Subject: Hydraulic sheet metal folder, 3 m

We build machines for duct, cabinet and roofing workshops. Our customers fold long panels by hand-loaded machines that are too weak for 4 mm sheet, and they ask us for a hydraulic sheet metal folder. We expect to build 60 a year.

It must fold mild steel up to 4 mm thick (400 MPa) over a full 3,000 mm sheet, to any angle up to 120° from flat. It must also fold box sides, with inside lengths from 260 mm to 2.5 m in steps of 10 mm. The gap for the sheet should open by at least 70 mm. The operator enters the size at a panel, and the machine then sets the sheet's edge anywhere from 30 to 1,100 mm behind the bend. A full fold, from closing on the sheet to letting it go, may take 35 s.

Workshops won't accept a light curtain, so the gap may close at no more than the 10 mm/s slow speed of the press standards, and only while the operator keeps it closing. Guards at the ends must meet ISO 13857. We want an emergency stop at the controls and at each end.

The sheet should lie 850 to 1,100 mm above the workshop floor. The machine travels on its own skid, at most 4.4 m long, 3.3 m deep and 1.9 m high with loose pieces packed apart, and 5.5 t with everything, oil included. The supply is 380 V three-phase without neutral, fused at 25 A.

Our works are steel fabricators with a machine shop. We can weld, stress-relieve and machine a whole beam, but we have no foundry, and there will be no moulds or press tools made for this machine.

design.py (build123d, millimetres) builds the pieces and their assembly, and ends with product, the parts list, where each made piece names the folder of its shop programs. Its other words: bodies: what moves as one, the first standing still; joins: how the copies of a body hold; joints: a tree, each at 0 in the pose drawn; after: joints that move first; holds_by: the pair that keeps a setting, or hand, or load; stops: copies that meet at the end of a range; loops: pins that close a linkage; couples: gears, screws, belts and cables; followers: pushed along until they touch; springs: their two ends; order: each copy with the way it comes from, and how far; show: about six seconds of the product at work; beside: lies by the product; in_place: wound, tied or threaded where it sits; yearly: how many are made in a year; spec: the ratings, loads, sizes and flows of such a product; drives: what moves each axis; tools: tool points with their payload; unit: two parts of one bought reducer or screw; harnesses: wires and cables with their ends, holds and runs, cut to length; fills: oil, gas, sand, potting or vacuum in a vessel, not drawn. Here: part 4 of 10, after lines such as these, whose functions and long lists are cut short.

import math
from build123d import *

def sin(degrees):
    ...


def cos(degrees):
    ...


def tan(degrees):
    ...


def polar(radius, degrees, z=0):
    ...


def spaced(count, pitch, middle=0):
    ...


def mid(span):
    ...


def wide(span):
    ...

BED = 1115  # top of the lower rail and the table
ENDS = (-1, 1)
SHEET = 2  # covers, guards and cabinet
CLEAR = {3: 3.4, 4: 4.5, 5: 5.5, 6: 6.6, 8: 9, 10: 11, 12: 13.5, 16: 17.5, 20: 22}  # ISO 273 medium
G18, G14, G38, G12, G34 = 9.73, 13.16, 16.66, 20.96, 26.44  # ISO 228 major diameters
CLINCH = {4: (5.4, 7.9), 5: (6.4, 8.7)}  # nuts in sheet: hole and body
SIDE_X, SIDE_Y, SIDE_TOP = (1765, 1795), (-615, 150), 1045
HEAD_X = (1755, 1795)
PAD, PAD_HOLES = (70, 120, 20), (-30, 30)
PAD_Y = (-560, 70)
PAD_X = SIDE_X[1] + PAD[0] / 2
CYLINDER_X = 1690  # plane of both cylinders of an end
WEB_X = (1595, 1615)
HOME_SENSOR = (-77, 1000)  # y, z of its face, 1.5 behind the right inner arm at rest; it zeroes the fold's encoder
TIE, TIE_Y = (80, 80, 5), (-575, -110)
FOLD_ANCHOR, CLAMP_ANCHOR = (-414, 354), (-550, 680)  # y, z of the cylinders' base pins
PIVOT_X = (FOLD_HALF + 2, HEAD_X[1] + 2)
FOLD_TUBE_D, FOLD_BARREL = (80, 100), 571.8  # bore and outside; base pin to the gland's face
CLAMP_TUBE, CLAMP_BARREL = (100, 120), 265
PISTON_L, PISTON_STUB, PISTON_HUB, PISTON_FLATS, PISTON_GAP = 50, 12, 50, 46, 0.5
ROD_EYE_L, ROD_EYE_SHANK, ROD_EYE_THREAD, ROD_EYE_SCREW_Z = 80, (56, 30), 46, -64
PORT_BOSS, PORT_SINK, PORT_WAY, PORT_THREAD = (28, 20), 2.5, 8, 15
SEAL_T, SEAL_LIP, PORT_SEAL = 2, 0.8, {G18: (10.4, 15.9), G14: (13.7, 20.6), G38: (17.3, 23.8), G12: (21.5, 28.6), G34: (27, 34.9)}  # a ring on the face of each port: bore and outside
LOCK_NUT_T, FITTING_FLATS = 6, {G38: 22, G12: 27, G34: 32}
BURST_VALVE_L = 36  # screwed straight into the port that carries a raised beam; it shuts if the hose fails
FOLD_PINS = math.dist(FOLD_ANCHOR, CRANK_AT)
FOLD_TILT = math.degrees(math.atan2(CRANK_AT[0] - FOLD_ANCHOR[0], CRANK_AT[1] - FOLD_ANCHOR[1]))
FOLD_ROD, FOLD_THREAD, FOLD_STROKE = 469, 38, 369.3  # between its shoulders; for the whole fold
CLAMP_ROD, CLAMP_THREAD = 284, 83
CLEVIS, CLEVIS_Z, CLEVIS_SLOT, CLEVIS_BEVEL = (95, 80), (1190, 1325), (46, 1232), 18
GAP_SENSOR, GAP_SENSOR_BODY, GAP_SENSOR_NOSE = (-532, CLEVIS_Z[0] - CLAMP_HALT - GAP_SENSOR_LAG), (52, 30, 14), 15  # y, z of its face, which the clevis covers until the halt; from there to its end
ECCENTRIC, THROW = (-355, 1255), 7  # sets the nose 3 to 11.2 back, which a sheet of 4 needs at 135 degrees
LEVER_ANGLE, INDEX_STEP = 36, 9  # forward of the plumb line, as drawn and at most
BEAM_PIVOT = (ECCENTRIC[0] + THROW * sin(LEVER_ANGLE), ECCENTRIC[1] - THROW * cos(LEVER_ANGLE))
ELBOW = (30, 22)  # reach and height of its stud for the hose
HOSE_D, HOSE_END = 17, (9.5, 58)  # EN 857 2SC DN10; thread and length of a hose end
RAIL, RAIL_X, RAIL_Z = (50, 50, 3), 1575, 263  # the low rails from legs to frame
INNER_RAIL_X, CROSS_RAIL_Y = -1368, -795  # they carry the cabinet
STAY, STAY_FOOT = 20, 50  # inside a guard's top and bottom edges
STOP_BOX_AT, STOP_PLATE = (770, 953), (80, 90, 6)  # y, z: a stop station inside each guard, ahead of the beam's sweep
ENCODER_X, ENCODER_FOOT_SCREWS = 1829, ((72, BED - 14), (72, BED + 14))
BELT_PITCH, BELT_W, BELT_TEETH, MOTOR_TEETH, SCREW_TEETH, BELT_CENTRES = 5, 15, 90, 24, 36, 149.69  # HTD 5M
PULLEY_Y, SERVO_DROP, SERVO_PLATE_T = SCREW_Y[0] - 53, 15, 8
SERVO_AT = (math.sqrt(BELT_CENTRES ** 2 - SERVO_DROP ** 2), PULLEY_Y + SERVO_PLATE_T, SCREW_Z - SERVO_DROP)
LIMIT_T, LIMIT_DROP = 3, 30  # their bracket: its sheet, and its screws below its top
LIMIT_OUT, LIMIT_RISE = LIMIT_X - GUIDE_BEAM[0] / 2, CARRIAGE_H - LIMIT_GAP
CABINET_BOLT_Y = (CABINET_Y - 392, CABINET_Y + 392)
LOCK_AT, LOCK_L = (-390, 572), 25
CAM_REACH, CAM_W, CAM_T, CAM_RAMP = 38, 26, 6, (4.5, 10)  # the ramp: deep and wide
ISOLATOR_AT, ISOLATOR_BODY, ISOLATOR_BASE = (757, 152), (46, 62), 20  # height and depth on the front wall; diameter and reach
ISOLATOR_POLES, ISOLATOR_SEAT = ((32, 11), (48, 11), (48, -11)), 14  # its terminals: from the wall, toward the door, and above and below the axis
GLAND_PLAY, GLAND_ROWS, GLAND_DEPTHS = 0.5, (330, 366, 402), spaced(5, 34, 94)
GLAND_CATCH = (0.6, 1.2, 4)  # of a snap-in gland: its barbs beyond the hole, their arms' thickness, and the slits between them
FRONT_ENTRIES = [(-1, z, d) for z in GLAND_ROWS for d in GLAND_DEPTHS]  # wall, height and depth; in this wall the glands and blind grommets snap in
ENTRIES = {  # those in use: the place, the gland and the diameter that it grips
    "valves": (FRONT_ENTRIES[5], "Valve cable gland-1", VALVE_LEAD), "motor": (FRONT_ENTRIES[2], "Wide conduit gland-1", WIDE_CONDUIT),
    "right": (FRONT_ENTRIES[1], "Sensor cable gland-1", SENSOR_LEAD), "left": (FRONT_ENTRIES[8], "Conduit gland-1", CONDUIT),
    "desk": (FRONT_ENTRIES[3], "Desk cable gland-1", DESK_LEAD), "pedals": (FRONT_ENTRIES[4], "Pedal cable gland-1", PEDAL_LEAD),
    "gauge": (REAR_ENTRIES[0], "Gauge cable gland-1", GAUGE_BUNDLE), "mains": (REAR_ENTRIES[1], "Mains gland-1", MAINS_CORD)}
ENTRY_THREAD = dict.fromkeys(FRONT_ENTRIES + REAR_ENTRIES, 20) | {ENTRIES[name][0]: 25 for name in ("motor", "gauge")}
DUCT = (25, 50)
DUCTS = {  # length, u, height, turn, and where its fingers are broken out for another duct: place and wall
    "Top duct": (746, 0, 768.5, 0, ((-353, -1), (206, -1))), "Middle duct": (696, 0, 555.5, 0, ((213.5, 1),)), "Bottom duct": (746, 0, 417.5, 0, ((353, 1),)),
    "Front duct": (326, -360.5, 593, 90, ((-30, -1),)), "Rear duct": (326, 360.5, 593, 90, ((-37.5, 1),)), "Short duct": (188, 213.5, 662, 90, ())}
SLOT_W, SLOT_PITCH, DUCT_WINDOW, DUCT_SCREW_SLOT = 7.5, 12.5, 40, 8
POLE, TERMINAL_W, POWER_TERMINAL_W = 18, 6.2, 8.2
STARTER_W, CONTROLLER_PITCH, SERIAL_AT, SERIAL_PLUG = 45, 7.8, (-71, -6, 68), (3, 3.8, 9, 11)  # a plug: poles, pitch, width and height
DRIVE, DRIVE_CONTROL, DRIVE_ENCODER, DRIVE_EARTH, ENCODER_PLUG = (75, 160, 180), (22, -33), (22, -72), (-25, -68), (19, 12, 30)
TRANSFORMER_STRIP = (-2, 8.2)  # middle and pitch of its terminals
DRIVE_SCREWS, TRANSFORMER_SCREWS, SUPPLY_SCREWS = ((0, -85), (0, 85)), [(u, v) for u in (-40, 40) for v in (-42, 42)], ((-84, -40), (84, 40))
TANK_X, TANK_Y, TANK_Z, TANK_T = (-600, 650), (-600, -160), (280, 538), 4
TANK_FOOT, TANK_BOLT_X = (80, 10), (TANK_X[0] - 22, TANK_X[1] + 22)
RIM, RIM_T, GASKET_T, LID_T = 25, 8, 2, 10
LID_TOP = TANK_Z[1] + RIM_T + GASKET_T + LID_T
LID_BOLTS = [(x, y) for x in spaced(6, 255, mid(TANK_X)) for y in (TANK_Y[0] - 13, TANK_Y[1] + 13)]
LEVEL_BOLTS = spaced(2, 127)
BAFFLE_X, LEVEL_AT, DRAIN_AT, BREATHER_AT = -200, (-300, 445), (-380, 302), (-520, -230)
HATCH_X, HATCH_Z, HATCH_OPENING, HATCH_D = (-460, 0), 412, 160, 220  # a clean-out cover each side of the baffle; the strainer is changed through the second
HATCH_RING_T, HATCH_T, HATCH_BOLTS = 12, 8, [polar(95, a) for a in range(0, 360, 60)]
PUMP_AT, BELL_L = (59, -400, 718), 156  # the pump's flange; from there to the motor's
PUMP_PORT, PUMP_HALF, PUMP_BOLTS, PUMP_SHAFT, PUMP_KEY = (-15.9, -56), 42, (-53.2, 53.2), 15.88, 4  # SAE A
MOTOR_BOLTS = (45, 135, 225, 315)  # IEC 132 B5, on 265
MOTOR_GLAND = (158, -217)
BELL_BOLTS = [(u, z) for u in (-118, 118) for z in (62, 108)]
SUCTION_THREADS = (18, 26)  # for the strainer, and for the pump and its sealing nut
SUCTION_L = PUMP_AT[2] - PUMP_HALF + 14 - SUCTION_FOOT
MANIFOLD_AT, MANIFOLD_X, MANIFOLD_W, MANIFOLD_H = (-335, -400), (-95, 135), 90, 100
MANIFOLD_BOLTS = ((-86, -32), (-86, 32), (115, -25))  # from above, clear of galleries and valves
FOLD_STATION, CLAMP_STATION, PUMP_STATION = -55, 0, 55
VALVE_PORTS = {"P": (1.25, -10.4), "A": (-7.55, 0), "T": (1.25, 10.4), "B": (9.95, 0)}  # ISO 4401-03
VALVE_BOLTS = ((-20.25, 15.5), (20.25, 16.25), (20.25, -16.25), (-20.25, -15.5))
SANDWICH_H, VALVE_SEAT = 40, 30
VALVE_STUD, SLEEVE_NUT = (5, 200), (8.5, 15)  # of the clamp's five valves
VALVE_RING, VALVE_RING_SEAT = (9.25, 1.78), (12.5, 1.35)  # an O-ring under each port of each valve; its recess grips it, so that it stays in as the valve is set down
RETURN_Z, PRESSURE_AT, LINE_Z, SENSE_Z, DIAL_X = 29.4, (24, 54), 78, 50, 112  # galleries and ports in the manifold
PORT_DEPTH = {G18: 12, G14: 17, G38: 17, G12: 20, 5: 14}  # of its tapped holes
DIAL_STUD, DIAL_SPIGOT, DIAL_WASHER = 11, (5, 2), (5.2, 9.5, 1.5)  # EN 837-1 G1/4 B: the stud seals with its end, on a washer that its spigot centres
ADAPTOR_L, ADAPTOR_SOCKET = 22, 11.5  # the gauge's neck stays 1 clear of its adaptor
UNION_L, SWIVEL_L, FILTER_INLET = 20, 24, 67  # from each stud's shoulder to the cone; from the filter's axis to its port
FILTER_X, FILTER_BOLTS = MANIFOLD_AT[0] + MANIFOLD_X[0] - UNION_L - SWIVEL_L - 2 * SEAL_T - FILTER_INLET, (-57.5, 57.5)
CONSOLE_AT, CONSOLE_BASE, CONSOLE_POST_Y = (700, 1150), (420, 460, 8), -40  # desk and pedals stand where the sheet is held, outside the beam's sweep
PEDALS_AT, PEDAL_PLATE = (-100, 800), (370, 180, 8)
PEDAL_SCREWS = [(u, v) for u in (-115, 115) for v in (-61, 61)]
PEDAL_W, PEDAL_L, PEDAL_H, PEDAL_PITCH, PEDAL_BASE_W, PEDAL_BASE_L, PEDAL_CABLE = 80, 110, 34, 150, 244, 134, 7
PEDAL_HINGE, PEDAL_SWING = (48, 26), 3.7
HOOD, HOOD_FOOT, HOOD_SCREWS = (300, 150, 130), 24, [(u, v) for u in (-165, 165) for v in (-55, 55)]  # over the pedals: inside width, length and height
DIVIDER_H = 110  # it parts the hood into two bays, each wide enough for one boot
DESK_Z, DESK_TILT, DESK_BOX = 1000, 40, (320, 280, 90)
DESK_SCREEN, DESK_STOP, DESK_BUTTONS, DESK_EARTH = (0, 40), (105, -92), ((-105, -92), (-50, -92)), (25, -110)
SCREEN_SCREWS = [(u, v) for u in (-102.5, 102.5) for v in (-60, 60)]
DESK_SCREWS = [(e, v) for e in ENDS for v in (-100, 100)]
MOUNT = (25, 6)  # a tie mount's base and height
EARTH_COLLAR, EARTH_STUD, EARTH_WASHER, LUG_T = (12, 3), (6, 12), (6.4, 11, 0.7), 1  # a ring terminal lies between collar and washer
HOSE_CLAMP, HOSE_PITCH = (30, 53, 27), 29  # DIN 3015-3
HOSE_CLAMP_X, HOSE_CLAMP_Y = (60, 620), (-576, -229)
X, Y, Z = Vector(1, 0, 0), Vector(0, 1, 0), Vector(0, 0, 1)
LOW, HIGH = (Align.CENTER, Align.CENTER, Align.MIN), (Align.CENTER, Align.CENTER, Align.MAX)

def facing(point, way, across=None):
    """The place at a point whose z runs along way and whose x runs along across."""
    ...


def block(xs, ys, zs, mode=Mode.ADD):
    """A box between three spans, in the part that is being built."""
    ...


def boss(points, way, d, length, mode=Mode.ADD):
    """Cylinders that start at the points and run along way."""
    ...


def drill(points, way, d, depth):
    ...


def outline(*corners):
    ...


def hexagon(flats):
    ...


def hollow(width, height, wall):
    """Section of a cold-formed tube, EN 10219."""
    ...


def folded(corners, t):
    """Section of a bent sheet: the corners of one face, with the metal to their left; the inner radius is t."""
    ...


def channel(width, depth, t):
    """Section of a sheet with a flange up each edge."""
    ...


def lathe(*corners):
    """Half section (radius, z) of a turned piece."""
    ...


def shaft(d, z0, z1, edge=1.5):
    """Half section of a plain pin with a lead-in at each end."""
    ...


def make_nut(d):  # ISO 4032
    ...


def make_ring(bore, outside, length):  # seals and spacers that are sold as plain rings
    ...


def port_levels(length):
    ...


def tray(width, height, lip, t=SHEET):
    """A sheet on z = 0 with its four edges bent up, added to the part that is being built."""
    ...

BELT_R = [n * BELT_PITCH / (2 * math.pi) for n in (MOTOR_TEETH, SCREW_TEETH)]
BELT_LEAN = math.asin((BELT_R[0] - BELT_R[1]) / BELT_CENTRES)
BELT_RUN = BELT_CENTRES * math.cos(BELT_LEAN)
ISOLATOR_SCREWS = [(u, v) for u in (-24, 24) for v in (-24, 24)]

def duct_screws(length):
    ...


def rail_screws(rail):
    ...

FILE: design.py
def make_lock_barrel():  # z = 0 is the door's face
    with BuildPart() as body:
        Cylinder(9.5, LOCK_L, align=HIGH)
        Box(19, 16, LOCK_L, align=HIGH, mode=Mode.INTERSECT)
        Cylinder(14, 4, align=LOW)
        chamfer(body.edges().group_by(Axis.Z)[-1], 1.5)
        Hole(6.55)
    return body.part


def make_lock_nut():
    with BuildPart() as nut:
        extrude(hexagon(22), 3)
        Hole(9.5)
    return nut.part

def make_lock_cam():  # it points along -x; the ramp round its tongue draws the door onto its seal
    with BuildPart() as cam:
        with BuildSketch(Plane.XY.offset(-CAM_T)):
            with Locations(((CAM_W / 2 - CAM_REACH) / 2, 0)):
                SlotOverall(CAM_REACH + CAM_W / 2, CAM_W)
        extrude(amount=CAM_T - CAM_RAMP[0])
        extrude(cam.faces().sort_by(Axis.Z)[-1], CAM_RAMP[0], taper=math.degrees(math.atan2(CAM_RAMP[1], CAM_RAMP[0])))
        Cylinder(8, CAM_T, align=HIGH)
        Box(6.5, 6.5, CAM_T, align=HIGH, mode=Mode.SUBTRACT)
    return cam.part


def make_lock_plug():  # with its key
    with BuildPart() as plug:
        boss([(0, 0, 4.1)], -Z, 13, LOCK_L + 4.2)
        boss([(0, 0, 4.1)], Z, 16, 1.5)
        block((-3.2, 3.2), (-3.2, 3.2), (-LOCK_L - CAM_T, -LOCK_L))
        drill([(0, 0, -LOCK_L - CAM_T)], Z, 5, 13)
        with BuildSketch(Plane.YZ):
            with Locations((0, 18)):
                Ellipse(11, 12)
                Rectangle(10, 13, align=(Align.CENTER, Align.MAX))
            with Locations((0, 24)):
                Circle(2.5, mode=Mode.SUBTRACT)
        extrude(amount=1, both=True)
    return plug.part


def make_isolator_front():  # z = 0 is the wall's outer face
    with BuildPart() as front:
        Box(64, 64, 6, align=LOW)
        fillet(front.edges().filter_by(Axis.Z), 3)
        Cylinder(19, 9, align=LOW)
        with BuildSketch(Plane.XY.offset(9)):
            SlotOverall(44, 10)
        extrude(amount=22, taper=3)
        Cylinder(4, 8, align=HIGH)
        drill([(u, v, 0) for u, v in ISOLATOR_SCREWS], Z, CLEAR[4], 6)
    return front.part


def make_isolator_body():  # a cam switch of two decks; x is up
    (d, reach), decks = ISOLATOR_BODY, sorted({deck for deck, side in ISOLATOR_POLES})
    with BuildPart() as body:
        block((-31, 31), (-31, 31), (-ISOLATOR_BASE, -SHEET))
        chamfer(body.edges().filter_by(Axis.Z), 3)
        drill([(0, 0, -SHEET)], -Z, 8.2, 8)
        drill([(u, v, -SHEET) for u, v in ISOLATOR_SCREWS], -Z, 4, 12)
        boss([(0, 0, -ISOLATOR_BASE)], -Z, d, reach - ISOLATOR_BASE)
        chamfer(body.edges().sort_by(Axis.Z)[0], 2)
        with Locations(*[(u * (ISOLATOR_SEAT + 5), v * ISOLATOR_POLES[0][1], -deck) for u in ENDS for v in ENDS for deck in decks]):
            Box(10, 9, 10, mode=Mode.SUBTRACT)  # terminals
        for e in ENDS:
            drill([(u * 8, e * 17, -deck) for u in ENDS for deck in decks], e * Y, 7, d / 2)  # their screws
    return body.part


def duct_slots(name):
    return spaced(int(DUCTS[name][0] / SLOT_PITCH) - 1, SLOT_PITCH)


def make_duct(name):  # slotted wiring duct along x
    length, windows = DUCTS[name][0], DUCTS[name][4]
    with BuildPart() as duct:
        Box(length, DUCT[0], DUCT[1] - 1.5, align=LOW)
        block((-length, length), (1.5 - DUCT[0] / 2, DUCT[0] / 2 - 1.5), (1.5, DUCT[1]), Mode.SUBTRACT)
        with Locations(*[(u, 0, 25) for u in duct_slots(name)]):
            Box(SLOT_W, DUCT[0], 30, mode=Mode.SUBTRACT)
        for u, wall in windows:
            block((u - DUCT_WINDOW / 2, u + DUCT_WINDOW / 2), (0, wall * DUCT[0]), (10, 40), Mode.SUBTRACT)
        with BuildSketch():
            with Locations(*[(u, 0) for u in duct_screws(length)]):
                SlotOverall(DUCT_SCREW_SLOT, CLEAR[4])
        extrude(amount=1.5, mode=Mode.SUBTRACT)
    return duct.part


def make_duct_cover(name):
    length = DUCTS[name][0]
    with BuildPart() as cover:
        block((-length / 2, length / 2), (-DUCT[0] / 2, DUCT[0] / 2), (DUCT[1] - 1.5, DUCT[1]))
        for e in ENDS:
            block((-length / 2, length / 2), (e * (DUCT[0] / 2 - 2.7), e * (DUCT[0] / 2 - 1.5)), (DUCT[1] - 6, DUCT[1] - 1))
    return cover.part


def make_din_rail(rail):  # IEC 60715, 35 x 7.5
    half = [(13.5, 0), (13.5, 6.5), (17.5, 6.5), (17.5, 7.5), (12.5, 7.5), (12.5, 1)]
    with BuildPart() as hat:
        extrude(Plane.YZ * outline(*half, *[(-y, z) for y, z in half[::-1]]), wide(rail[0]) / 2, both=True)
        drill([(u - mid(rail[0]), 0, 0) for u, z in rail_screws(rail)], Z, CLEAR[4], 1)
    return hat.part


def rail_case(width, height, shoulder, nose, depth):
    """A case whose sprung catches snap behind the rail's edges, with a shoulder for the terminals above and below its nose."""
    catch = [(17.5, 7.5), (17.5, 6.5), (16.8, 6.5), (18, 3), (19.2, 3), (19.2, 14), (20.2, 14), (20.2, 3)]
    half = [*catch, (height / 2, 3), (height / 2, shoulder), (nose / 2, shoulder), (nose / 2, depth)]
    extrude(Plane.YZ * outline(*half, *[(-y, z) for y, z in half[::-1]]), width / 2, both=True)


def screw_wells(count, pitch, rows, level, d=6, middle=0, slotted=False):
    """The wells over a unit's terminal screws."""
    wells = [(u, v) for u in spaced(count, pitch, middle) for v in rows]
    drill([(u, v, level) for u, v in wells], -Z, d, 4)
    if slotted:
        with Locations(*[(u, v, level - 4) for u, v in wells]):
            Box(d - 2, 1, 2, mode=Mode.SUBTRACT)


def make_breaker(poles):
    with BuildPart() as case:
        rail_case(poles * POLE, 85, 55, 45, 75)
        screw_wells(poles, POLE, (-34, 34), 55, 7, slotted=True)
        with Locations(*[(u, -10, 75) for u in spaced(poles, POLE)]):
            Box(POLE - 5, 13, 6, mode=Mode.SUBTRACT)  # the toggles' wells
    return case.part


def make_breaker_handle(poles):  # switched on
    with BuildPart() as handle:
        extrude(Plane.YZ * outline((-2.5, 78), (2.5, 78), (2.5, 83), (1.5, 84), (-1.5, 84), (-2.5, 83)), poles * POLE / 2 - 0.5, both=True)
        with Locations(*[(u, 0, 75) for u in spaced(poles, POLE)]):
            Box(9, 4, 3, align=LOW)
    return handle.part


def make_contactor():
    with BuildPart() as case:
        rail_case(STARTER_W, 77, 60, 52, 62)
        screw_wells(3, 13.5, (-32.5, 32.5), 60, 8, slotted=True)
    return case.part


def make_contactor_front():  # its auxiliary contacts and its armature's window
    half = STARTER_W / 2
    with BuildPart() as front:
        block((-half, half), (-26, 26), (62, 80))
        block((-half, half), (-14, 15), (80, 90))
        screw_wells(3, 10.5, (-19.5, 20.5), 80, 7, 2, slotted=True)
        block((-10, 8), (-10, 3), (87, 90), Mode.SUBTRACT)
        block((-9, 7), (-9, -3), (87, 91))
    return front.part


def make_overload():  # it hangs on the contactor's lower terminals
    with BuildPart() as case:
        block((-STARTER_W / 2, STARTER_W / 2), (-92, -38.5), (12, 52))
        screw_wells(3, 13.5, (-84,), 52, 8, slotted=True)
    return case.part


def make_overload_front():
    half = STARTER_W / 2
    with BuildPart() as front:
        block((-half, half), (-77, -42), (52, 75))
        block((-half, half), (-66, -42), (75, 88))
        screw_wells(4, 11, (-71.5,), 75, 7, slotted=True)
        block((-20, 0), (-64, -49), (86, 88), Mode.SUBTRACT)
        boss([(-13, -57, 86)], Z, 10, 1.5)  # current dial
        with Locations((14, -61, 88), (14, -48.5, 88)):
            Box(5, 5, 2, align=LOW)  # stop and reset
    return front.part


def make_controller():
    with BuildPart() as case:
        rail_case(169, 90, 62, 58, 78)
        for e in ENDS:
            block((e * 80, e * 84.5), (-45, 45), (62, 73))
        screw_wells(20, CONTROLLER_PITCH, (-37, 37), 62, 5.5)
        block((-81, -61), (-22, 22), (68, 78), Mode.SUBTRACT)  # the ports' bay
        drill([(SERIAL_AT[0], 13, 68)], -Z, 10, 6)
        drill([(SERIAL_AT[0], -17.5, 68)], -Z, 6, 3)  # run switch
        block((-45, 1), (-21, 23), (77, 78), Mode.SUBTRACT)  # the battery's flap
        block((-44.3, 0.3), (-20.3, 22.3), (77, 78))
        block((-30, -14), (-21, -18), (77, 78), Mode.SUBTRACT)
        block((26, 67), (-22, 23), (77.5, 78), Mode.SUBTRACT)  # lamps
        with Locations(*[(u, v, 77.5) for u in spaced(8, 4, 49.5) for v in (-8, -4, 4.5, 8.5)]):
            Box(1.6, 2.4, 1, mode=Mode.SUBTRACT)
        with Locations(*[(30, v, 77.5) for v in spaced(3, 8, 1)]):
            Box(2.4, 2.4, 1, mode=Mode.SUBTRACT)
        block((68, 84.5), (-22, 23), (77, 78), Mode.SUBTRACT)  # the expansion port's cover
        block((68.7, 84.5), (-21.3, 22.3), (77, 78))
    return case.part


def make_terminal_cover():  # over the controller's upper row
    with BuildPart() as cover:
        block((-80, 80), (31, 43), (71.5, 73))
    return cover.part


def make_terminal_plug(poles, pitch, width, height):  # its wires come in along -z, in a row along y
    with BuildPart() as plug:
        Box(width, poles * pitch, height, align=LOW)
        with Locations(*[(0, v, height) for v in spaced(poles, pitch)]):
            Box(0.6 * pitch, 0.6 * pitch, 2, mode=Mode.SUBTRACT)
            with Locations((width / 2 - 1.5, 0)):
                Box(1.2, 0.5 * pitch, 4, mode=Mode.SUBTRACT)  # the spring's release
    return plug.part


def make_relay_socket():
    with BuildPart() as case:
        rail_case(22, 74, 26, 32, 30)
        screw_wells(2, 11, (-31, -22, 22, 31), 26, 6)
    return case.part


def make_relay():
    with BuildPart() as relay:
        block((-10.5, 10.5), (-14, 14), (30, 65))
        block((2, 8), (5, 9), (64, 65), Mode.SUBTRACT)  # flag
        drill([(6, -8, 65)], -Z, 4, 1)  # lamp
    return relay.part


def make_relay_lever():  # works its contacts by hand
    with BuildPart() as lever:
        block((-8.5, 0), (1, 13), (65, 67))
        block((-6, -2.5), (9, 13), (65, 67), Mode.SUBTRACT)
    return lever.part


def make_terminal(width=TERMINAL_W):
    with BuildPart() as case:
        rail_case(width, 43, 36, 26, 47)
        screw_wells(1, 0, (-8, 8), 47, width - 2.2)
    return case.part


def make_servo_drive():
    (width, height, depth), half = DRIVE, DRIVE[0] / 2
    with BuildPart() as case:
        Box(width, height, depth, align=LOW)
        with Locations(*[(-half, v, d) for v in (-35, 35) for d in spaced(16, 8, 90)]):
            Box(8, 55, 4, mode=Mode.SUBTRACT)  # vents
        block((-20, 20), (-91, 91), (0, 3))
        drill([(u, v, 0) for u, v in DRIVE_SCREWS], Z, CLEAR[4], 3)
        block((-8, half), (43, height / 2), (depth, depth + 3))  # keypad
        block((-2, 31), (60, 72), (depth + 2, depth + 3), Mode.SUBTRACT)
        with Locations(*[(u, 51, depth + 3) for u in spaced(5, 7.5, 14.5)]):
            Box(5, 5, 1, align=LOW)
        for v in (9, 27):
            block((16, 25), (v - 6, v + 6), (depth - 12, depth), Mode.SUBTRACT)  # bus sockets, RJ45
            block((25, 28), (v - 3, v + 3), (depth - 12, depth), Mode.SUBTRACT)
        with Locations((*DRIVE_CONTROL, depth)):
            Box(9, 39, 6, align=LOW)  # D-sub
        for e in ENDS:
            extrude(Plane((DRIVE_CONTROL[0], DRIVE_CONTROL[1] + e * 23.5, depth)) * hexagon(5), 5.5)
        with Locations((*DRIVE_EARTH, depth)):
            Box(10, 12, 6, align=LOW)
            Cylinder(3.5, 8.5, align=LOW)
    return case.part


def make_encoder_plug():  # IEEE 1394, 6 pins
    with BuildPart() as plug:
        Box(*ENCODER_PLUG, align=LOW)
        chamfer(plug.edges().filter_by(Axis.Z), 1.5)
        block((-ENCODER_PLUG[0] / 2 - 1.5, ENCODER_PLUG[0] / 2 + 1.5), (-3, 3), (4, 20))  # latches
    return plug.part


def make_transformer():
    with BuildPart() as unit:
        block((-47, 47), (-49, 49), (0, 2))
        block((-47, 47), (-27, 27), (2, 84))  # core
        block((-30, 30), (-41, 41), (18, 68))  # winding
        drill([(u, v, 0) for u, v in TRANSFORMER_SCREWS], Z, CLEAR[4], 2)
    return unit.part


def make_transformer_terminals(poles):  # on the upper edge of the winding
    with BuildPart() as strip:
        with Locations((TRANSFORMER_STRIP[0], 27, 68)):
            Box(poles * TRANSFORMER_STRIP[1], 22, 24, align=(Align.CENTER, Align.MIN, Align.MIN))
        chamfer(strip.edges().filter_by(Axis.X).group_by(Axis.Z)[-1].sort_by(Axis.Y)[-1], 5)
        screw_wells(poles, TRANSFORMER_STRIP[1], (35,), 92, 5.5, TRANSFORMER_STRIP[0], slotted=True)
    return strip.part


def make_transformer_plate():
    with BuildPart() as plate:
        block((-35, 35), (-20, 20), (84, 84.5))
    return plate.part


def make_supply():
    with BuildPart() as vent:
        extrude(hexagon(6.4), -12)
    with BuildPart() as case:
        block((-79.5, 68), (-48.5, 48.5), (0, 30))
        block((68, 79.5), (-48.5, 30), (0, 18))
        for u, v in SUPPLY_SCREWS:
            with Locations((u * 0.9, v, 0)):
                Box(0.2 * abs(u) + 12, 12, 1.5, align=LOW)
        drill([(u, v, 0) for u, v in SUPPLY_SCREWS], Z, CLEAR[4], 1.5)
        drill([(74, v, 18) for v in spaced(7, 9.5, -10)], -Z, 7, 4)
        with Locations((-10, 0, 30)):
            with HexLocations(3.8, 19, 11):
                add(vent.part, mode=Mode.SUBTRACT)
    return case.part


# ---- Power unit
def make_tank_shell():  # about the middle of its floor
    with BuildPart() as shell:
        extrude(Plane.YZ * channel(wide(TANK_Y), wide(TANK_Z), TANK_T), wide(TANK_X) / 2, both=True)
        drill([(LEVEL_AT[0] - mid(TANK_X), -wide(TANK_Y) / 2, LEVEL_AT[1] + v - TANK_Z[0]) for v in LEVEL_BOLTS], Y, CLEAR[10], TANK_T)
        drill([(x - mid(TANK_X), -wide(TANK_Y) / 2, HATCH_Z - TANK_Z[0]) for x in HATCH_X], Y, HATCH_OPENING, TANK_T)
    return shell.part


def hatch_disc(t, screw, opening):
    with BuildPart() as disc:
        Cylinder(HATCH_D / 2, t, align=LOW)
        drill(HATCH_BOLTS, Z, screw, t)
        if opening:
            Hole(HATCH_OPENING / 2)
    return disc.part


def make_hatch_ring():  # welded inside and out; the tank's wall shuts its threads
    return hatch_disc(HATCH_RING_T, 8, True)


def make_hatch_gasket():
    return hatch_disc(GASKET_T, CLEAR[8], True)


def make_hatch_cover():
    return hatch_disc(HATCH_T, CLEAR[8], False)


def tank_wall():
    with BuildSketch() as wall:
        with Locations((0, TANK_T)):
            Rectangle(wide(TANK_Y) - 2 * TANK_T, wide(TANK_Z) - TANK_T, align=(Align.CENTER, Align.MIN))
        fillet(vertices().group_by(Axis.Y)[0], TANK_T)
    return wall.sketch


def make_tank_end():
    with BuildPart() as wall:
        extrude(tank_wall(), TANK_T / 2, both=True)
    return wall.part


def make_drain_end():
    with BuildPart() as wall:
        extrude(tank_wall(), TANK_T / 2, both=True)
        drill([(DRAIN_AT[0] - mid(TANK_Y), DRAIN_AT[1] - TANK_Z[0], TANK_T / 2)], -Z, 12, TANK_T)
    return wall.part


def make_baffle():
    with BuildPart() as wall:
        with BuildSketch():
            with Locations((0, TANK_T)):
                Rectangle(wide(TANK_Y) - 2 * TANK_T, 150, align=(Align.CENTER, Align.MIN))
            chamfer(vertices().group_by(Axis.Y)[0], 40)
        extrude(amount=TANK_T / 2, both=True)
    return wall.part


def lid_sketch(screw, opening):
    with BuildSketch() as shape:
        RectangleRounded(wide(TANK_X) + 2 * RIM, wide(TANK_Y) + 2 * RIM, 15)
        if opening:
            RectangleRounded(wide(TANK_X) - 20, wide(TANK_Y) - 20, 15, mode=Mode.SUBTRACT)
        with Locations(*[(x - mid(TANK_X), y - mid(TANK_Y)) for x, y in LID_BOLTS]):
            Circle(screw / 2, mode=Mode.SUBTRACT)
    return shape.sketch


def make_tank_rim():
    with BuildPart() as rim:
        extrude(lid_sketch(8, True), RIM_T)
    return rim.part


def make_lid_gasket():
    with BuildPart() as gasket:
        extrude(lid_sketch(CLEAR[8], True), GASKET_T)
    return gasket.part


def make_tank_lid():
    def holes(points, d):
        drill([(x - mid(TANK_X), y - mid(TANK_Y), 0) for x, y in points], Z, d, LID_T)
    with BuildPart() as lid:
        extrude(lid_sketch(CLEAR[8], False), LID_T)
        holes([(PUMP_AT[0] + z, PUMP_AT[1] + u) for u, z in BELL_BOLTS], 10)
        holes([SUCTION_AT], 34)
        holes([(MANIFOLD_AT[0] + x, MANIFOLD_AT[1] + y) for x, y in MANIFOLD_BOLTS], 8)
        holes([FILTER_AT], 85)
        holes([(FILTER_AT[0], FILTER_AT[1] + v) for v in FILTER_BOLTS], 8)
        holes([BREATHER_AT], G34)
        holes([(x, y) for x in HOSE_CLAMP_X for y in HOSE_CLAMP_Y], 6)
    return lid.part


SUCTION_AT = (PUMP_AT[0] + PUMP_PORT[1], PUMP_AT[1] + PUMP_PORT[0])
FILTER_AT = (FILTER_X, MANIFOLD_AT[1] + VALVE_PORTS["T"][0])


def make_tank_foot():
    with BuildPart() as foot:
        block((-TANK_FOOT[0] / 2, TANK_FOOT[0] / 2), (TIE_Y[0] - TIE[0] / 2, TIE_Y[1] + TIE[0] / 2), (-TANK_FOOT[1] / 2, TANK_FOOT[1] / 2))
        drill([(TANK_BOLT_X[1] - TANK_X[1], y, TANK_FOOT[1] / 2) for y in TIE_Y], -Z, CLEAR[10], TANK_FOOT[1])
    return foot.part


def make_level_gauge():  # two M10 banjo bolts, 127 apart
    with BuildPart() as gauge:
        Box(35, 159, 17, align=LOW)
        fillet(gauge.edges().filter_by(Axis.Z), 8)
        block((-9, 9), (-50, 50), (15, 17), Mode.SUBTRACT)
        for v in LEVEL_BOLTS:
            extrude(Plane((0, v, 17)) * hexagon(15), 5)
            boss([(0, v, 0)], -Z, 10, 15)
    return gauge.part


def make_plug(d, flats):  # DIN 910
    with BuildPart() as plug:
        extrude(hexagon(flats), 0.4 * d + 2)
        Cylinder(PORT_SEAL[d][1] / 2 - 1, 2, align=LOW)
        Cylinder(d / 2, 10, align=HIGH)
    return plug.part


def make_breather():
    with BuildPart() as cap:
        revolve(lathe((9, -12), (G34 / 2, -12), (G34 / 2, 0), (18, 0), (18, 14), (38, 14), (38, 46), (32, 54), (0, 54), (0, 30), (9, 30)), Axis.Z)
    return cap.part


def make_motor_housing():  # IEC 132M B5: spigot 230, four holes on 265; z = 0 is the flange's face
    with BuildPart() as housing:
        with BuildSketch(Plane.XY.offset(-63)):
            Circle(113.5)
            with PolarLocations(116, 36):
                Rectangle(25, 4.5)
        extrude(amount=-259)
        boss([(0, 0, -63)], -Z, 248, 31)
        Cylinder(115, 63, align=HIGH)
        Cylinder(150, 14, align=HIGH)
        Cylinder(114.98, 4, align=LOW)
        drill([polar(132.5, a) for a in MOTOR_BOLTS], -Z, 15, 14)
        block((-60, 60), (100, 188), (-197, -77))  # terminal box
        boss([(0, *MOTOR_GLAND)], Z, 30, 20)  # cable gland
        Hole(19.1)
    return housing.part


def make_motor_cowl():
    with BuildPart() as cowl:
        boss([(0, 0, -322)], -Z, 258, 103)
        fillet(cowl.edges().group_by(Axis.Z)[0], 13)
        drill([(0, 0, -322)], -Z, 242, 100)
        with BuildSketch(Plane.XY.offset(-425)):
            for r in (93, 77, 61, 45, 29):
                Circle(r + 4)
                Circle(r - 4, mode=Mode.SUBTRACT)
            with PolarLocations(0, 3):
                Rectangle(258, 10, mode=Mode.SUBTRACT)
        extrude(amount=3, mode=Mode.SUBTRACT)
    return cowl.part


def make_motor_shaft():  # 38 x 80 with its key, and the fan
    with BuildPart() as spindle:
        revolve(shaft(38, -399, 80, 2), Axis.Z)
        block((-5, 5), (0, 22), (5, 75))
        with Locations((0, 0, -373)):
            Cylinder(26, 41)
            with PolarLocations(57, 7):
                Box(72, 3, 41)
    return spindle.part


def jaws(count, start, inner, z0, z1, play):
    half = 45 / 4 - play
    with BuildSketch(Plane.XY.offset(z0)) as sectors:
        with PolarLocations(0, count, start):
            Polygon((0, 0), (80, -80 * tan(half)), (80, 80 * tan(half)), align=None)
        Circle(40, mode=Mode.INTERSECT)
        Circle(inner, mode=Mode.SUBTRACT)
    extrude(sectors.sketch, z1 - z0)


def make_motor_hub():  # jaw coupling 38
    with BuildPart() as hub:
        Cylinder(40, 45, align=LOW)
        jaws(4, 0, 27, 45, 66, 0.3)
        Hole(19)
        block((-5, 5), (0, 22.3), (0, 45), Mode.SUBTRACT)
        drill([(0, 0, 20)], -Y, 8, 40)
    return hub.part


def make_spider():
    with BuildPart() as spider:
        jaws(8, 22.5, 19, 48, 66, 0)
        boss([(0, 0, 48)], Z, 53.4, 18)
        Hole(19)
    return spider.part


def make_pump_hub():
    with BuildPart() as hub:
        boss([(0, 0, 69)], Z, 80, 45)
        jaws(4, 45, 27, 48, 69, 0.3)
        Hole(PUMP_SHAFT / 2)
        block((-PUMP_KEY / 2, PUMP_KEY / 2), (0, 10), (69, 114), Mode.SUBTRACT)
        drill([(0, 0, 100)], -Y, 8, 40)
    return hub.part


def make_bell_housing():  # z = 0 takes the pump; its foot is toward -y
    drop = PUMP_AT[2] - LID_TOP
    with BuildPart() as bell:
        revolve(lathe((0, 0), (85, 0), (118, BELL_L - 20), (150, BELL_L - 20), (150, BELL_L), (0, BELL_L)), Axis.Z)
        block((-135, 135), (-drop, 14 - drop), (46, BELL_L - 1))
        block((-100, 100), (-drop, -40), (BELL_L - 36, BELL_L - 18))
        revolve(lathe((0, 0), (41.3, 0), (41.3, 20), (78, 20), (108, BELL_L - 6), (115, BELL_L - 6), (115, BELL_L), (0, BELL_L)), Axis.Z, mode=Mode.SUBTRACT)
        drill([polar(132.5, a, BELL_L) for a in MOTOR_BOLTS], -Z, 12, 20)
        drill([(0, v, 0) for v in PUMP_BOLTS], Z, 10, 20)
        drill([(u, -drop, z) for u, z in BELL_BOLTS], Y, CLEAR[10], 14)
    return bell.part


def make_pump_housing():  # SAE A: pilot 82.55; suction G3/4 on -y, pressure G1/2 on +y
    with BuildPart() as housing:
        with BuildSketch():
            Circle(45)
            with Locations(*[(0, v) for v in PUMP_BOLTS]):
                Circle(12.5)
            make_hull()
        extrude(amount=-16)
        Cylinder(41.275, 6.3, align=LOW)
        with BuildSketch(Plane.XY.offset(-16)):
            with Locations((PUMP_PORT[0], 0)):
                RectangleRounded(104, 2 * PUMP_HALF, 25)
        extrude(amount=-96)
        drill([(0, v, 0) for v in PUMP_BOLTS], -Z, CLEAR[10], 16)
        for e, d in zip(ENDS, (G34, G12)):
            drill([(PUMP_PORT[0], e * PUMP_HALF, PUMP_PORT[1])], -e * Y, d, 17)
        drill([(0, 0, 6.3)], -Z, 16.1, 32.3)
    return housing.part


def make_pump_shaft():
    with BuildPart() as spindle:
        revolve(shaft(PUMP_SHAFT - 0.03, -25.8, 32, 0.8), Axis.Z)
        block((-PUMP_KEY / 2, PUMP_KEY / 2), (0, 9.7), (12, 30))
    return spindle.part


def make_suction_pipe():  # G3/4 at both ends
    low, high = SUCTION_THREADS[0], SUCTION_L - SUCTION_THREADS[1]
    with BuildPart() as pipe:
        revolve(lathe((10.25, 0), (G34 / 2, 0), (G34 / 2, low), (13.45, low + 3), (13.45, high - 3), (G34 / 2, high), (G34 / 2, SUCTION_L), (10.25, SUCTION_L)), Axis.Z)
    return pipe.part


def make_pipe_grommet():
    with BuildPart() as grommet:
        revolve(lathe((13.05, 4), (22, 4), (22, 0), (17, 0), (17, -LID_T), (19, -LID_T), (17, -LID_T - 3), (13.05, -LID_T - 3)), Axis.Z)
    return grommet.part


def make_strainer():  # z = 0 is its mouth
    with BuildPart() as strainer:
        extrude(hexagon(36), -16)
        boss([(0, 0, -16)], -Z, 64, 94)
        drill([(0, 0, 0)], -Z, G34, 16)
        drill([(0, 0, 0)], -Z, 20, 100)
    return strainer.part


def station(x, place):
    """A point of a valve's face on the manifold; the valve lies across it."""
    return (x - place[1], place[0])


def manifold_holes():
    """Each drilling: its mouth, its way, the thread at its mouth or None, and the size and depth of its oil way."""
    half, top = MANIFOLD_W / 2, MANIFOLD_H
    found = [((MANIFOLD_X[0], VALVE_PORTS["T"][0], RETURN_Z), X, G12, 14, 146), ((MANIFOLD_X[1], *PRESSURE_AT), -X, G12, 11, 186),
             ((CLAMP_STATION, -half, SENSE_Z), Y, G14, 5, half + VALVE_PORTS["A"][0] + 1), ((DIAL_X, PRESSURE_AT[0], top), -Z, G14, 5, top - PRESSURE_AT[1])]
    for x in (FOLD_STATION, CLAMP_STATION, PUMP_STATION):
        px, py = station(x, VALVE_PORTS["P"])
        found += [((*station(x, VALVE_PORTS["T"]), top), -Z, None, 6, top - RETURN_Z), ((px, py, top), -Z, None, 6, top - PRESSURE_AT[1] + 1),
                  ((px, half, PRESSURE_AT[1]), -Y, G18, 7, half - py + 4)]
    for x in (FOLD_STATION, CLAMP_STATION):
        for e, port in zip(ENDS, "AB"):
            y, floor = VALVE_PORTS[port][0], SENSE_Z - 4 if (x, port) == (CLAMP_STATION, "A") else LINE_Z - 1
            found += [((x, y, top), -Z, None, 6, top - floor), ((x, e * half, LINE_Z), -e * Y, G38, 8, half - abs(y) + 4)]
    return found


VALVE_SCREW_HOLES = [(*station(x, bolt), MANIFOLD_H) for x in (FOLD_STATION, CLAMP_STATION, PUMP_STATION) for bolt in VALVE_BOLTS]


def make_manifold():
    with BuildPart() as body:
        block(MANIFOLD_X, (-MANIFOLD_W / 2, MANIFOLD_W / 2), (0, MANIFOLD_H))
        for mouth, way, thread, d, depth in manifold_holes():
            drill([mouth], way, d, depth)
            if thread:
                drill([mouth], way, thread, PORT_DEPTH[thread])
        drill(VALVE_SCREW_HOLES, -Z, 5, PORT_DEPTH[5])
        drill([(x, y, 0) for x, y in MANIFOLD_BOLTS], Z, CLEAR[8], MANIFOLD_H)
    return body.part


def make_sandwich(ends):  # NG6 stack valve
    with BuildPart() as body:
        Box(76, 46, SANDWICH_H, align=LOW)
        for e in ENDS[:ends]:
            extrude(Plane((e * 38, 0, SANDWICH_H / 2), z_dir=e * X) * hexagon(22), 12)
            boss([(e * 38, 0, SANDWICH_H / 2)], e * X, 11, 14 if ends == 2 else 45)
        drill([(*b, 0) for b in VALVE_BOLTS], Z, 5.6, SANDWICH_H)
        drill([(*p, 0) for p in VALVE_PORTS.values()], Z, 6.5, SANDWICH_H)
        drill([(*p, 0) for p in VALVE_PORTS.values()], Z, *VALVE_RING_SEAT)
    return body.part


def make_valve_stud():  # with its sleeve nut, from a bolt kit for stacked ISO 4401-03 valves
    with BuildPart() as stud:
        Cylinder(VALVE_STUD[0] / 2, VALVE_STUD[1], align=HIGH)
        Cylinder(SLEEVE_NUT[0] / 2, SLEEVE_NUT[1], align=LOW)
        extrude(Plane.XY.offset(SLEEVE_NUT[1]) * hexagon(4), -4, mode=Mode.SUBTRACT)
    return stud.part


def make_valve_body():  # NG6
    with BuildPart() as body:
        Box(65, 46, 46, align=LOW)
        drill([(*b, 0) for b in VALVE_BOLTS], Z, 5.6, 46)
        drill([(*b, VALVE_SEAT) for b in VALVE_BOLTS], Z, 9, 46)
        drill([(*p, 0) for p in VALVE_PORTS.values()], Z, 7.5, 14)
        drill([(*p, 0) for p in VALVE_PORTS.values()], Z, *VALVE_RING_SEAT)
    return body.part


def make_solenoid():  # with its plug, on the valve's +x end
    with BuildPart() as coil:
        boss([(32.5, 0, 23)], X, 45, 53)
        boss([(32.5, 0, 23)], X, 32, 74)
        block((44, 74), (-15, 15), (41.5, 83.5))
    return coil.part


def make_tee(height):  # G3/8 branch tee on an adjustable stud ISO 1179-3; its studs for the hoses lie along x
    with BuildPart() as tee:
        boss([(0, 0, -12)], Z, G38, 22)
        Cylinder(8, height, align=LOW)
        block((-12, 12), (-10, 10), (height - 10, height + 10))
        boss([(-ELBOW[0], 0, height)], X, G38, 2 * ELBOW[0])
        drill([(0, 0, height)], -Z, 9, height + 12)
        drill([(-ELBOW[0], 0, height)], X, 8, 2 * ELBOW[0])
    return tee.part


def make_return_union():  # G1/2 into the manifold, and G1/2 with a cone for the swivel nut
    with BuildPart() as union:
        boss([(0, 0, -14)], Z, G12, 14 + UNION_L)
        extrude(hexagon(FITTING_FLATS[G12]), 8)
        Hole(7)
    return union.part


def make_return_swivel():  # G3/4 into the filter; its nut turns freely until it is tight on the union's cone
    with BuildPart() as swivel:
        Cylinder(G34 / 2, 14, align=HIGH)
        extrude(hexagon(FITTING_FLATS[G34]), 10)
        Cylinder(10, SWIVEL_L, align=LOW)
        extrude(Plane.XY.offset(SWIVEL_L) * hexagon(FITTING_FLATS[G12]), HOSE_END[0], both=True)
        Hole(7)
        drill([(0, 0, SWIVEL_L)], Z, G12, HOSE_END[0])
    return swivel.part


def make_return_filter():  # tank-top; its inlet faces +x
    with BuildPart() as body:
        with BuildSketch():
            Circle(50.5)
            with Locations(*[(0, v) for v in FILTER_BOLTS]):
                Circle(11)
            make_hull()
        extrude(amount=9)
        revolve(lathe((0, -105), (18, -105), (18, -80), (41.5, -80), (41.5, 0), (46.5, 0), (46.5, 56), (40, 56), (40, 70), (0, 70)), Axis.Z)
        boss([(0, 0, RETURN_Z)], X, 36, FILTER_INLET)
        drill([(FILTER_INLET, 0, RETURN_Z)], -X, G34, 15)
        drill([(FILTER_INLET, 0, RETURN_Z)], -X, 20, FILTER_INLET)
        drill([(0, 0, -105)], Z, 26, 105 + RETURN_Z + 10)
        drill([(0, v, 0) for v in FILTER_BOLTS], Z, CLEAR[8], 9)
    return body.part


def make_dial_adaptor():  # a stud ISO 1179 G1/4 below, a socket EN 837-1 above
    with BuildPart() as adaptor:
        Cylinder(G14 / 2, 12, align=HIGH)
        extrude(hexagon(22), ADAPTOR_L)
        Hole((DIAL_SPIGOT[0] + 0.5) / 2)
        drill([(0, 0, ADAPTOR_L)], -Z, G14, ADAPTOR_SOCKET)
    return adaptor.part


def make_dial_case():  # 63 mm, G1/4 below; it faces -y
    with BuildPart() as case:
        Cylinder(G14 / 2, DIAL_STUD, align=HIGH)
        boss([(0, 0, -DIAL_STUD)], -Z, *DIAL_SPIGOT)
        Box(14, 14, 14, align=LOW)
        boss([(0, 9.5, 42)], -Y, 62, 27.5)
        drill([(0, -18, 42)], Y, 57, 4)
    return case.part


def make_dial_face():  # with its ticks and pointer
    with BuildPart() as face:
        with BuildSketch(Plane((0, -14, 42), X, -Y)):
            Circle(28.4)
            with PolarLocations(24, 26, -45, 270, endpoint=True):
                Rectangle(4, 0.6, mode=Mode.SUBTRACT)
        extrude(amount=0.5)
        extrude(Plane((0, -14.5, 42), X, -Y) * outline((4, 6), (-16, -16), (6, 4)), 1)
    return face.part


def make_transmitter():  # G1/4, plug M12
    with BuildPart() as body:
        revolve(lathe((0, -12), (G14 / 2, -12), (G14 / 2, 0), (10.5, 0), (10.5, 38), (6, 38), (6, 52), (0, 52)), Axis.Z)
        extrude(hexagon(22), 10)
    return body.part


# ---- Console
def make_console_base():
    with BuildPart() as base:
        Box(*CONSOLE_BASE, align=LOW)
        fillet(base.edges().filter_by(Axis.Z), 40)
    return base.part


def make_console_post():  # its top is cut to the desk's slope
    length = DESK_Z - CONSOLE_BASE[2]
    with BuildPart() as post:
        extrude(hollow(*RAIL), length + RAIL[0])
        split(bisect_by=Plane((0, 0, length), z_dir=(0, sin(DESK_TILT), cos(DESK_TILT))), keep=Keep.BOTTOM)
        drill([(0, -RAIL[0], 30)], Y, 22, 2 * RAIL[0])  # cables
    return post.part


def make_desk_back():
    width, height = (v - 2 * SHEET for v in DESK_BOX[:2])
    with BuildPart() as back:
        tray(width, height, 20)
        drill([(0, 0, 0)], Z, 36, SHEET)
        for e, v in DESK_SCREWS:
            drill([(e * width / 2, v, 12)], -e * X, CLINCH[4][0], SHEET)
    return back.part


def make_desk():  # z = 0 is its face
    with BuildPart() as desk:
        tray(*DESK_BOX)
        with Locations((-DESK_SCREEN[0], DESK_SCREEN[1])):
            Box(197, 141, 2 * SHEET, mode=Mode.SUBTRACT)
        drill([(u - DESK_SCREEN[0], DESK_SCREEN[1] + v, 0) for u, v in SCREEN_SCREWS], Z, CLEAR[3], SHEET)
        drill([(-u, v, 0) for u, v in (DESK_STOP, *DESK_BUTTONS)], Z, 22.3, SHEET)
        for e, v in DESK_SCREWS:
            drill([(e * DESK_BOX[0] / 2, v, DESK_BOX[2] - 12)], -e * X, CLEAR[4], SHEET)
    return desk.part


def make_screen():  # 7 inch, cut-out 197 x 141
    with BuildPart() as housing:
        Box(214, 158, 6, align=LOW)
        fillet(housing.edges().filter_by(Axis.Z), 4)
        Box(196, 140, 39, align=HIGH)
        block((-77, 77), (-43, 43), (4.5, 6), Mode.SUBTRACT)
        drill([(u, v, 0) for u, v in SCREEN_SCREWS], Z, 3, 5)
    return housing.part


def make_screen_glass():
    with BuildPart() as glass:
        block((-76.9, 76.9), (-42.9, 42.9), (4.5, 5.7))
    return glass.part


def make_foot_switch():  # the foot comes from -y
    with BuildPart() as base:
        Box(PEDAL_BASE_W, PEDAL_BASE_L, 3, align=LOW)
        fillet(base.edges().filter_by(Axis.Z), 6)
        for x in spaced(2, PEDAL_PITCH):
            with Locations((x, 1, 0)):
                Box(PEDAL_W - 7, PEDAL_L - 8, PEDAL_H - 11, align=LOW)  # the switch's housing, under the pedal
            with Locations((x, PEDAL_HINGE[0], 0)):
                Box(PEDAL_W - 16, 7, PEDAL_H - 4.8, align=LOW)
            with Locations(Location((x, *PEDAL_HINGE), (0, 90, 0))):
                Cylinder(2, PEDAL_W - 1)  # the pedal's pin
        with Locations((0, PEDAL_L / 2 - 8, 0)):
            Box(PEDAL_PITCH - PEDAL_W + 10, 22, PEDAL_H - 17, align=LOW)  # the wires' way, low between the pedals
        with Locations((0, PEDAL_L / 2 + 7, 0)):
            Box(PEDAL_CABLE + 10, 10, 17, align=LOW)  # holds the cable, behind the pedals
        with Locations(Location((0, PEDAL_L / 2 + 8, 10), (-90, 0, 0))):
            Cylinder(PEDAL_CABLE / 2 + 2.5, 12, align=LOW)  # cable gland
            Cylinder(PEDAL_CABLE / 2, 30, align=LOW)  # the start of its cable
        drill([(u, v, 0) for u, v in PEDAL_SCREWS], Z, CLEAR[4], 4)
    return base.part


def make_pedal_hood():
    half, length, height = HOOD[0] / 2, *HOOD[1:]
    with BuildPart() as hood:
        extrude(Plane.XZ * folded([(-half - HOOD_FOOT, 0), (-half, 0), (-half, height), (half, height), (half, 0), (half + HOOD_FOOT, 0)], SHEET), length / 2, both=True)
        drill([(u, v, 0) for u, v in HOOD_SCREWS], Z, CLEAR[4], SHEET)
    return hood.part


def make_pedal_divider():  # it hangs from y = 0
    with BuildPart() as divider:
        Box(HOOD[1], DIVIDER_H, 2 * SHEET, align=(Align.CENTER, Align.MAX, Align.CENTER))
        fillet(divider.edges().filter_by(Axis.Z).group_by(Axis.Y)[0], 10)
    return divider.part

def make_pedal_plate():
    with BuildPart() as plate:
        Box(*PEDAL_PLATE, align=HIGH)
        fillet(plate.edges().filter_by(Axis.Z), 15)
        drill([(u, v, 0) for u, v in PEDAL_SCREWS + HOOD_SCREWS], -Z, 4, PEDAL_PLATE[2])
    return plate.part


def make_pedal(x):
    with BuildPart() as pedal:
        with Locations((x, 0, PEDAL_H - 15)):
            Box(PEDAL_W, PEDAL_L, 14, align=LOW)
            fillet(pedal.edges().filter_by(Axis.Z), 5)
            fillet(pedal.edges().group_by(Axis.Z)[-1], 2)
            with Locations((0, 2.5, 0)):
                Box(PEDAL_W - 5, PEDAL_L, 11, align=LOW, mode=Mode.SUBTRACT)  # hollow below, open at the back
        with Locations(*[(x, k * PEDAL_L / 12 - PEDAL_L / 8, PEDAL_H - 1.5) for k in range(-3, 4)]):
            Box(PEDAL_W - 14, 2.5, 1.5, align=LOW)  # grip ribs
        with Locations(Location((x, *PEDAL_HINGE), (0, 90, 0))):
            Cylinder(2.1, PEDAL_W + 1, mode=Mode.SUBTRACT)
    return pedal.part


# ---- Wiring and hoses
def make_tie_mount():  # the cable lies along x
    with BuildPart() as mount:
        Box(MOUNT[0], MOUNT[0], 2, align=LOW)
        Box(10, 8, MOUNT[1], align=LOW)
        block((-3, 3), (-4, 4), (2, 4.5), Mode.SUBTRACT)
    return mount.part


def make_earth_nut():
    with BuildPart() as nut:
        add(make_ring(*EARTH_WASHER))
        add(at(z=EARTH_WASHER[2]) * make_nut(EARTH_STUD[0]))
    return nut.part


def make_earth_stud():
    with BuildPart() as stud:
        Cylinder(EARTH_COLLAR[0] / 2, EARTH_COLLAR[1], align=LOW)
        boss([(0, 0, EARTH_COLLAR[1])], Z, *EARTH_STUD)
    return stud.part


def make_cable_gland(name):
    entry, copy, grips = ENTRIES[name]
    r = ENTRY_THREAD[entry] / 2
    with BuildPart() as gland:
        revolve(lathe((0, -9), (r, -9), (r, 9), (r + 2, 9), (r + 2, 22), (r - 1, 27), (0, 27)), Axis.Z)
        extrude(hexagon(2 * r + 4), 4)
        extrude(Plane.XY.offset(9) * hexagon(2 * r + 5), 9)
        if entry in FRONT_ENTRIES:
            barb, arm, slit = GLAND_CATCH
            revolve(lathe((0, -SHEET), (r + GLAND_PLAY / 2 + barb, -SHEET), (r, -7), (0, -7)), Axis.Z)
            drill([(0, 0, 0)], -Z, 2 * (r - arm), 9)
            with PolarLocations(r, 4):
                Box(r, slit, 9, align=HIGH, mode=Mode.SUBTRACT)
        Hole(grips / 2)
    return gland.part


def make_blanking_plug():  # a blind grommet for an M20 entry; z = 0 is the wall's inner face
    hole = (20 + GLAND_PLAY) / 2
    with BuildPart() as plug:
        revolve(lathe((0, 4), (hole + 2, 4), (hole + 4, 0), (hole, 0), (hole, -SHEET), (hole + 1.2, -SHEET), (hole - 0.5, -SHEET - 2), (hole - 3, -SHEET - 2), (hole - 3, 2), (0, 2)), Axis.Z)
    return plug.part


def make_gland_nut(thread):
    with BuildPart() as nut:
        extrude(hexagon(thread + 6), 5)
        Hole(thread / 2)
    return nut.part


def make_hose_clamp():  # both halves; the hoses lie along x
    with BuildPart() as clamp:
        Box(*HOSE_CLAMP, align=LOW)
        drill([(-HOSE_CLAMP[0] / 2, v, HOSE_CLAMP[2] / 2) for v in spaced(2, HOSE_PITCH)], X, HOSE_D, HOSE_CLAMP[0])
        Hole(CLEAR[6] / 2)
    return clamp.part


# ---- Where the copies stand
def upright(x):
    """A plate that is drawn in the machine's y and z."""
    return facing((x, 0, 0), X, Y)


def at(x=0, y=0, z=0):
    return Location((x, y, z))


ANCHORS = [(e, y, z) for e in ENDS for y, z in (FOLD_ANCHOR, CLAMP_ANCHOR)]
SKID_BOLTS = [(e * PAD_X, y + PAD_HOLES[0]) for e in ENDS for y in PAD_Y]

FOLDERS = [Location((e * CYLINDER_X, *FOLD_ANCHOR), (-FOLD_TILT, 0, 0)) for e in ENDS]
CLAMPERS = [Location((e * CYLINDER_X, *CLAMP_ANCHOR), (0, 0, 180)) for e in ENDS]
FOLD_PISTON = FOLD_PINS - ROD_EYE_L - FOLD_ROD - PISTON_L
CLAMP_PISTON = CLEVIS_SLOT[1] - 4 - CLAMP_THREAD - CLAMP_ROD - PISTON_L - CLAMP_ANCHOR[1]
FOLD_WAY = Vector(0, sin(FOLD_TILT), cos(FOLD_TILT))
LEVER_WAY = Vector(0, sin(LEVER_ANGLE), -cos(LEVER_ANGLE))
UP_SLOPE, OFF_SLOPE = Vector(0, -sin(45), sin(45)), Vector(0, sin(45), sin(45))


def on(cylinders, z):
    return [c * at(z=z) for c in cylinders]


def ports(cylinders, tube, length, outs, ways):
    """The base port, then the rod port, of each cylinder; outs gives the distance from the barrel at each, and ways the hose end's direction."""
    return [c * facing((0, PORT_SINK - tube[1] / 2 - out, z), -Y, way) for e, c in zip(ENDS, cylinders) for z, out, way in zip(port_levels(length), outs, ways(e))]


def fold_ports(*outs):
    return ports(FOLDERS, FOLD_TUBE_D, FOLD_BARREL, outs, lambda e: (-e * X, -Z))


def clamp_ports(*outs):
    return ports(CLAMPERS, CLAMP_TUBE, CLAMP_BARREL, outs, lambda e: (e * X, e * X))


def eye_at(cylinders, z):
    """An eye lies across its cylinder."""
    return [c * facing((0, 0, z), X, Y) for c in cylinders]


PORT_FACE, VALVE_FACE = PORT_BOSS[1], PORT_BOSS[1] + SEAL_T + BURST_VALVE_L
FOLD_LOAD_PORTS, CLAMP_LOAD_PORTS = fold_ports(PORT_FACE, 0)[::2], clamp_ports(0, PORT_FACE)[1::2]  # the oil behind these holds the beams up
FOLD_LINE_PORTS, CLAMP_LINE_PORTS = fold_ports(VALVE_FACE, PORT_FACE), clamp_ports(PORT_FACE, VALVE_FACE)


def sealed(faces):
    """Where the fittings stand, on the seals of these ports."""
    return on(faces, SEAL_T)


def hose_ends(fittings, height=ELBOW[1], senses=(1,)):
    return [f * facing((s * (ELBOW[0] - HOSE_END[0]), 0, height), s * X, Z) for f in fittings for s in senses]


def on_lever(x, radius=0):
    return [facing(Vector(e * x, *ECCENTRIC) + LEVER_WAY * radius, e * X, LEVER_WAY) for e in ENDS]


def on_head(x):
    return [facing((e * x, *ECCENTRIC), e * X, -Z) for e in ENDS]


def on_pivot(x):
    return [facing((e * x, *BEAM_PIVOT), e * X) for e in ENDS]


def sensor_nuts(brackets):
    return [p * facing((0, 0, z), way) for p in brackets for z, way in ((0, Z), (-LIMIT_T, -Z))]


STOP_STATIONS = [facing((e * (mid(SIDE_X) - STAY / 2), *STOP_BOX_AT), -e * X, -e * Z) for e in ENDS]
ENCODER = facing((-ENCODER_X, 0, BED), X, -Y)
ENCODER_COUPLING = facing((-PIVOT_X[1] - 1.5, 0, BED), -X, Z)
GAP_SENSORS = [facing((e * HEAD_X[0], *GAP_SENSOR), -e * X, Y) for e in ENDS]
HOME = facing((WEB_X[1], HOME_SENSOR[0] - LIMIT_RISE, HOME_SENSOR[1]), Y, X)
CABINET_BOLTS = [(x, y) for x in (-RAIL_X + 15, INNER_RAIL_X) for y in CABINET_BOLT_Y]

BELT_WAY = Vector(-SERVO_AT[0], 0, SERVO_DROP).normalized()
BELT = facing((SERVO_AT[0], PULLEY_Y, SERVO_AT[2]), -Y, BELT_WAY)
MOTOR_PULLEY = BELT * Location((0, 0, 0), (0, 0, 90 - math.degrees(BELT_LEAN) + 180 / MOTOR_TEETH))
SCREW_PULLEY = BELT * Location((BELT_CENTRES, 0, 0), (0, 0, 90 - math.degrees(BELT_LEAN + (BELT_PITCH / 2 - BELT_RUN) / BELT_R[1])))
SERVO = facing(SERVO_AT, -Y, -X)
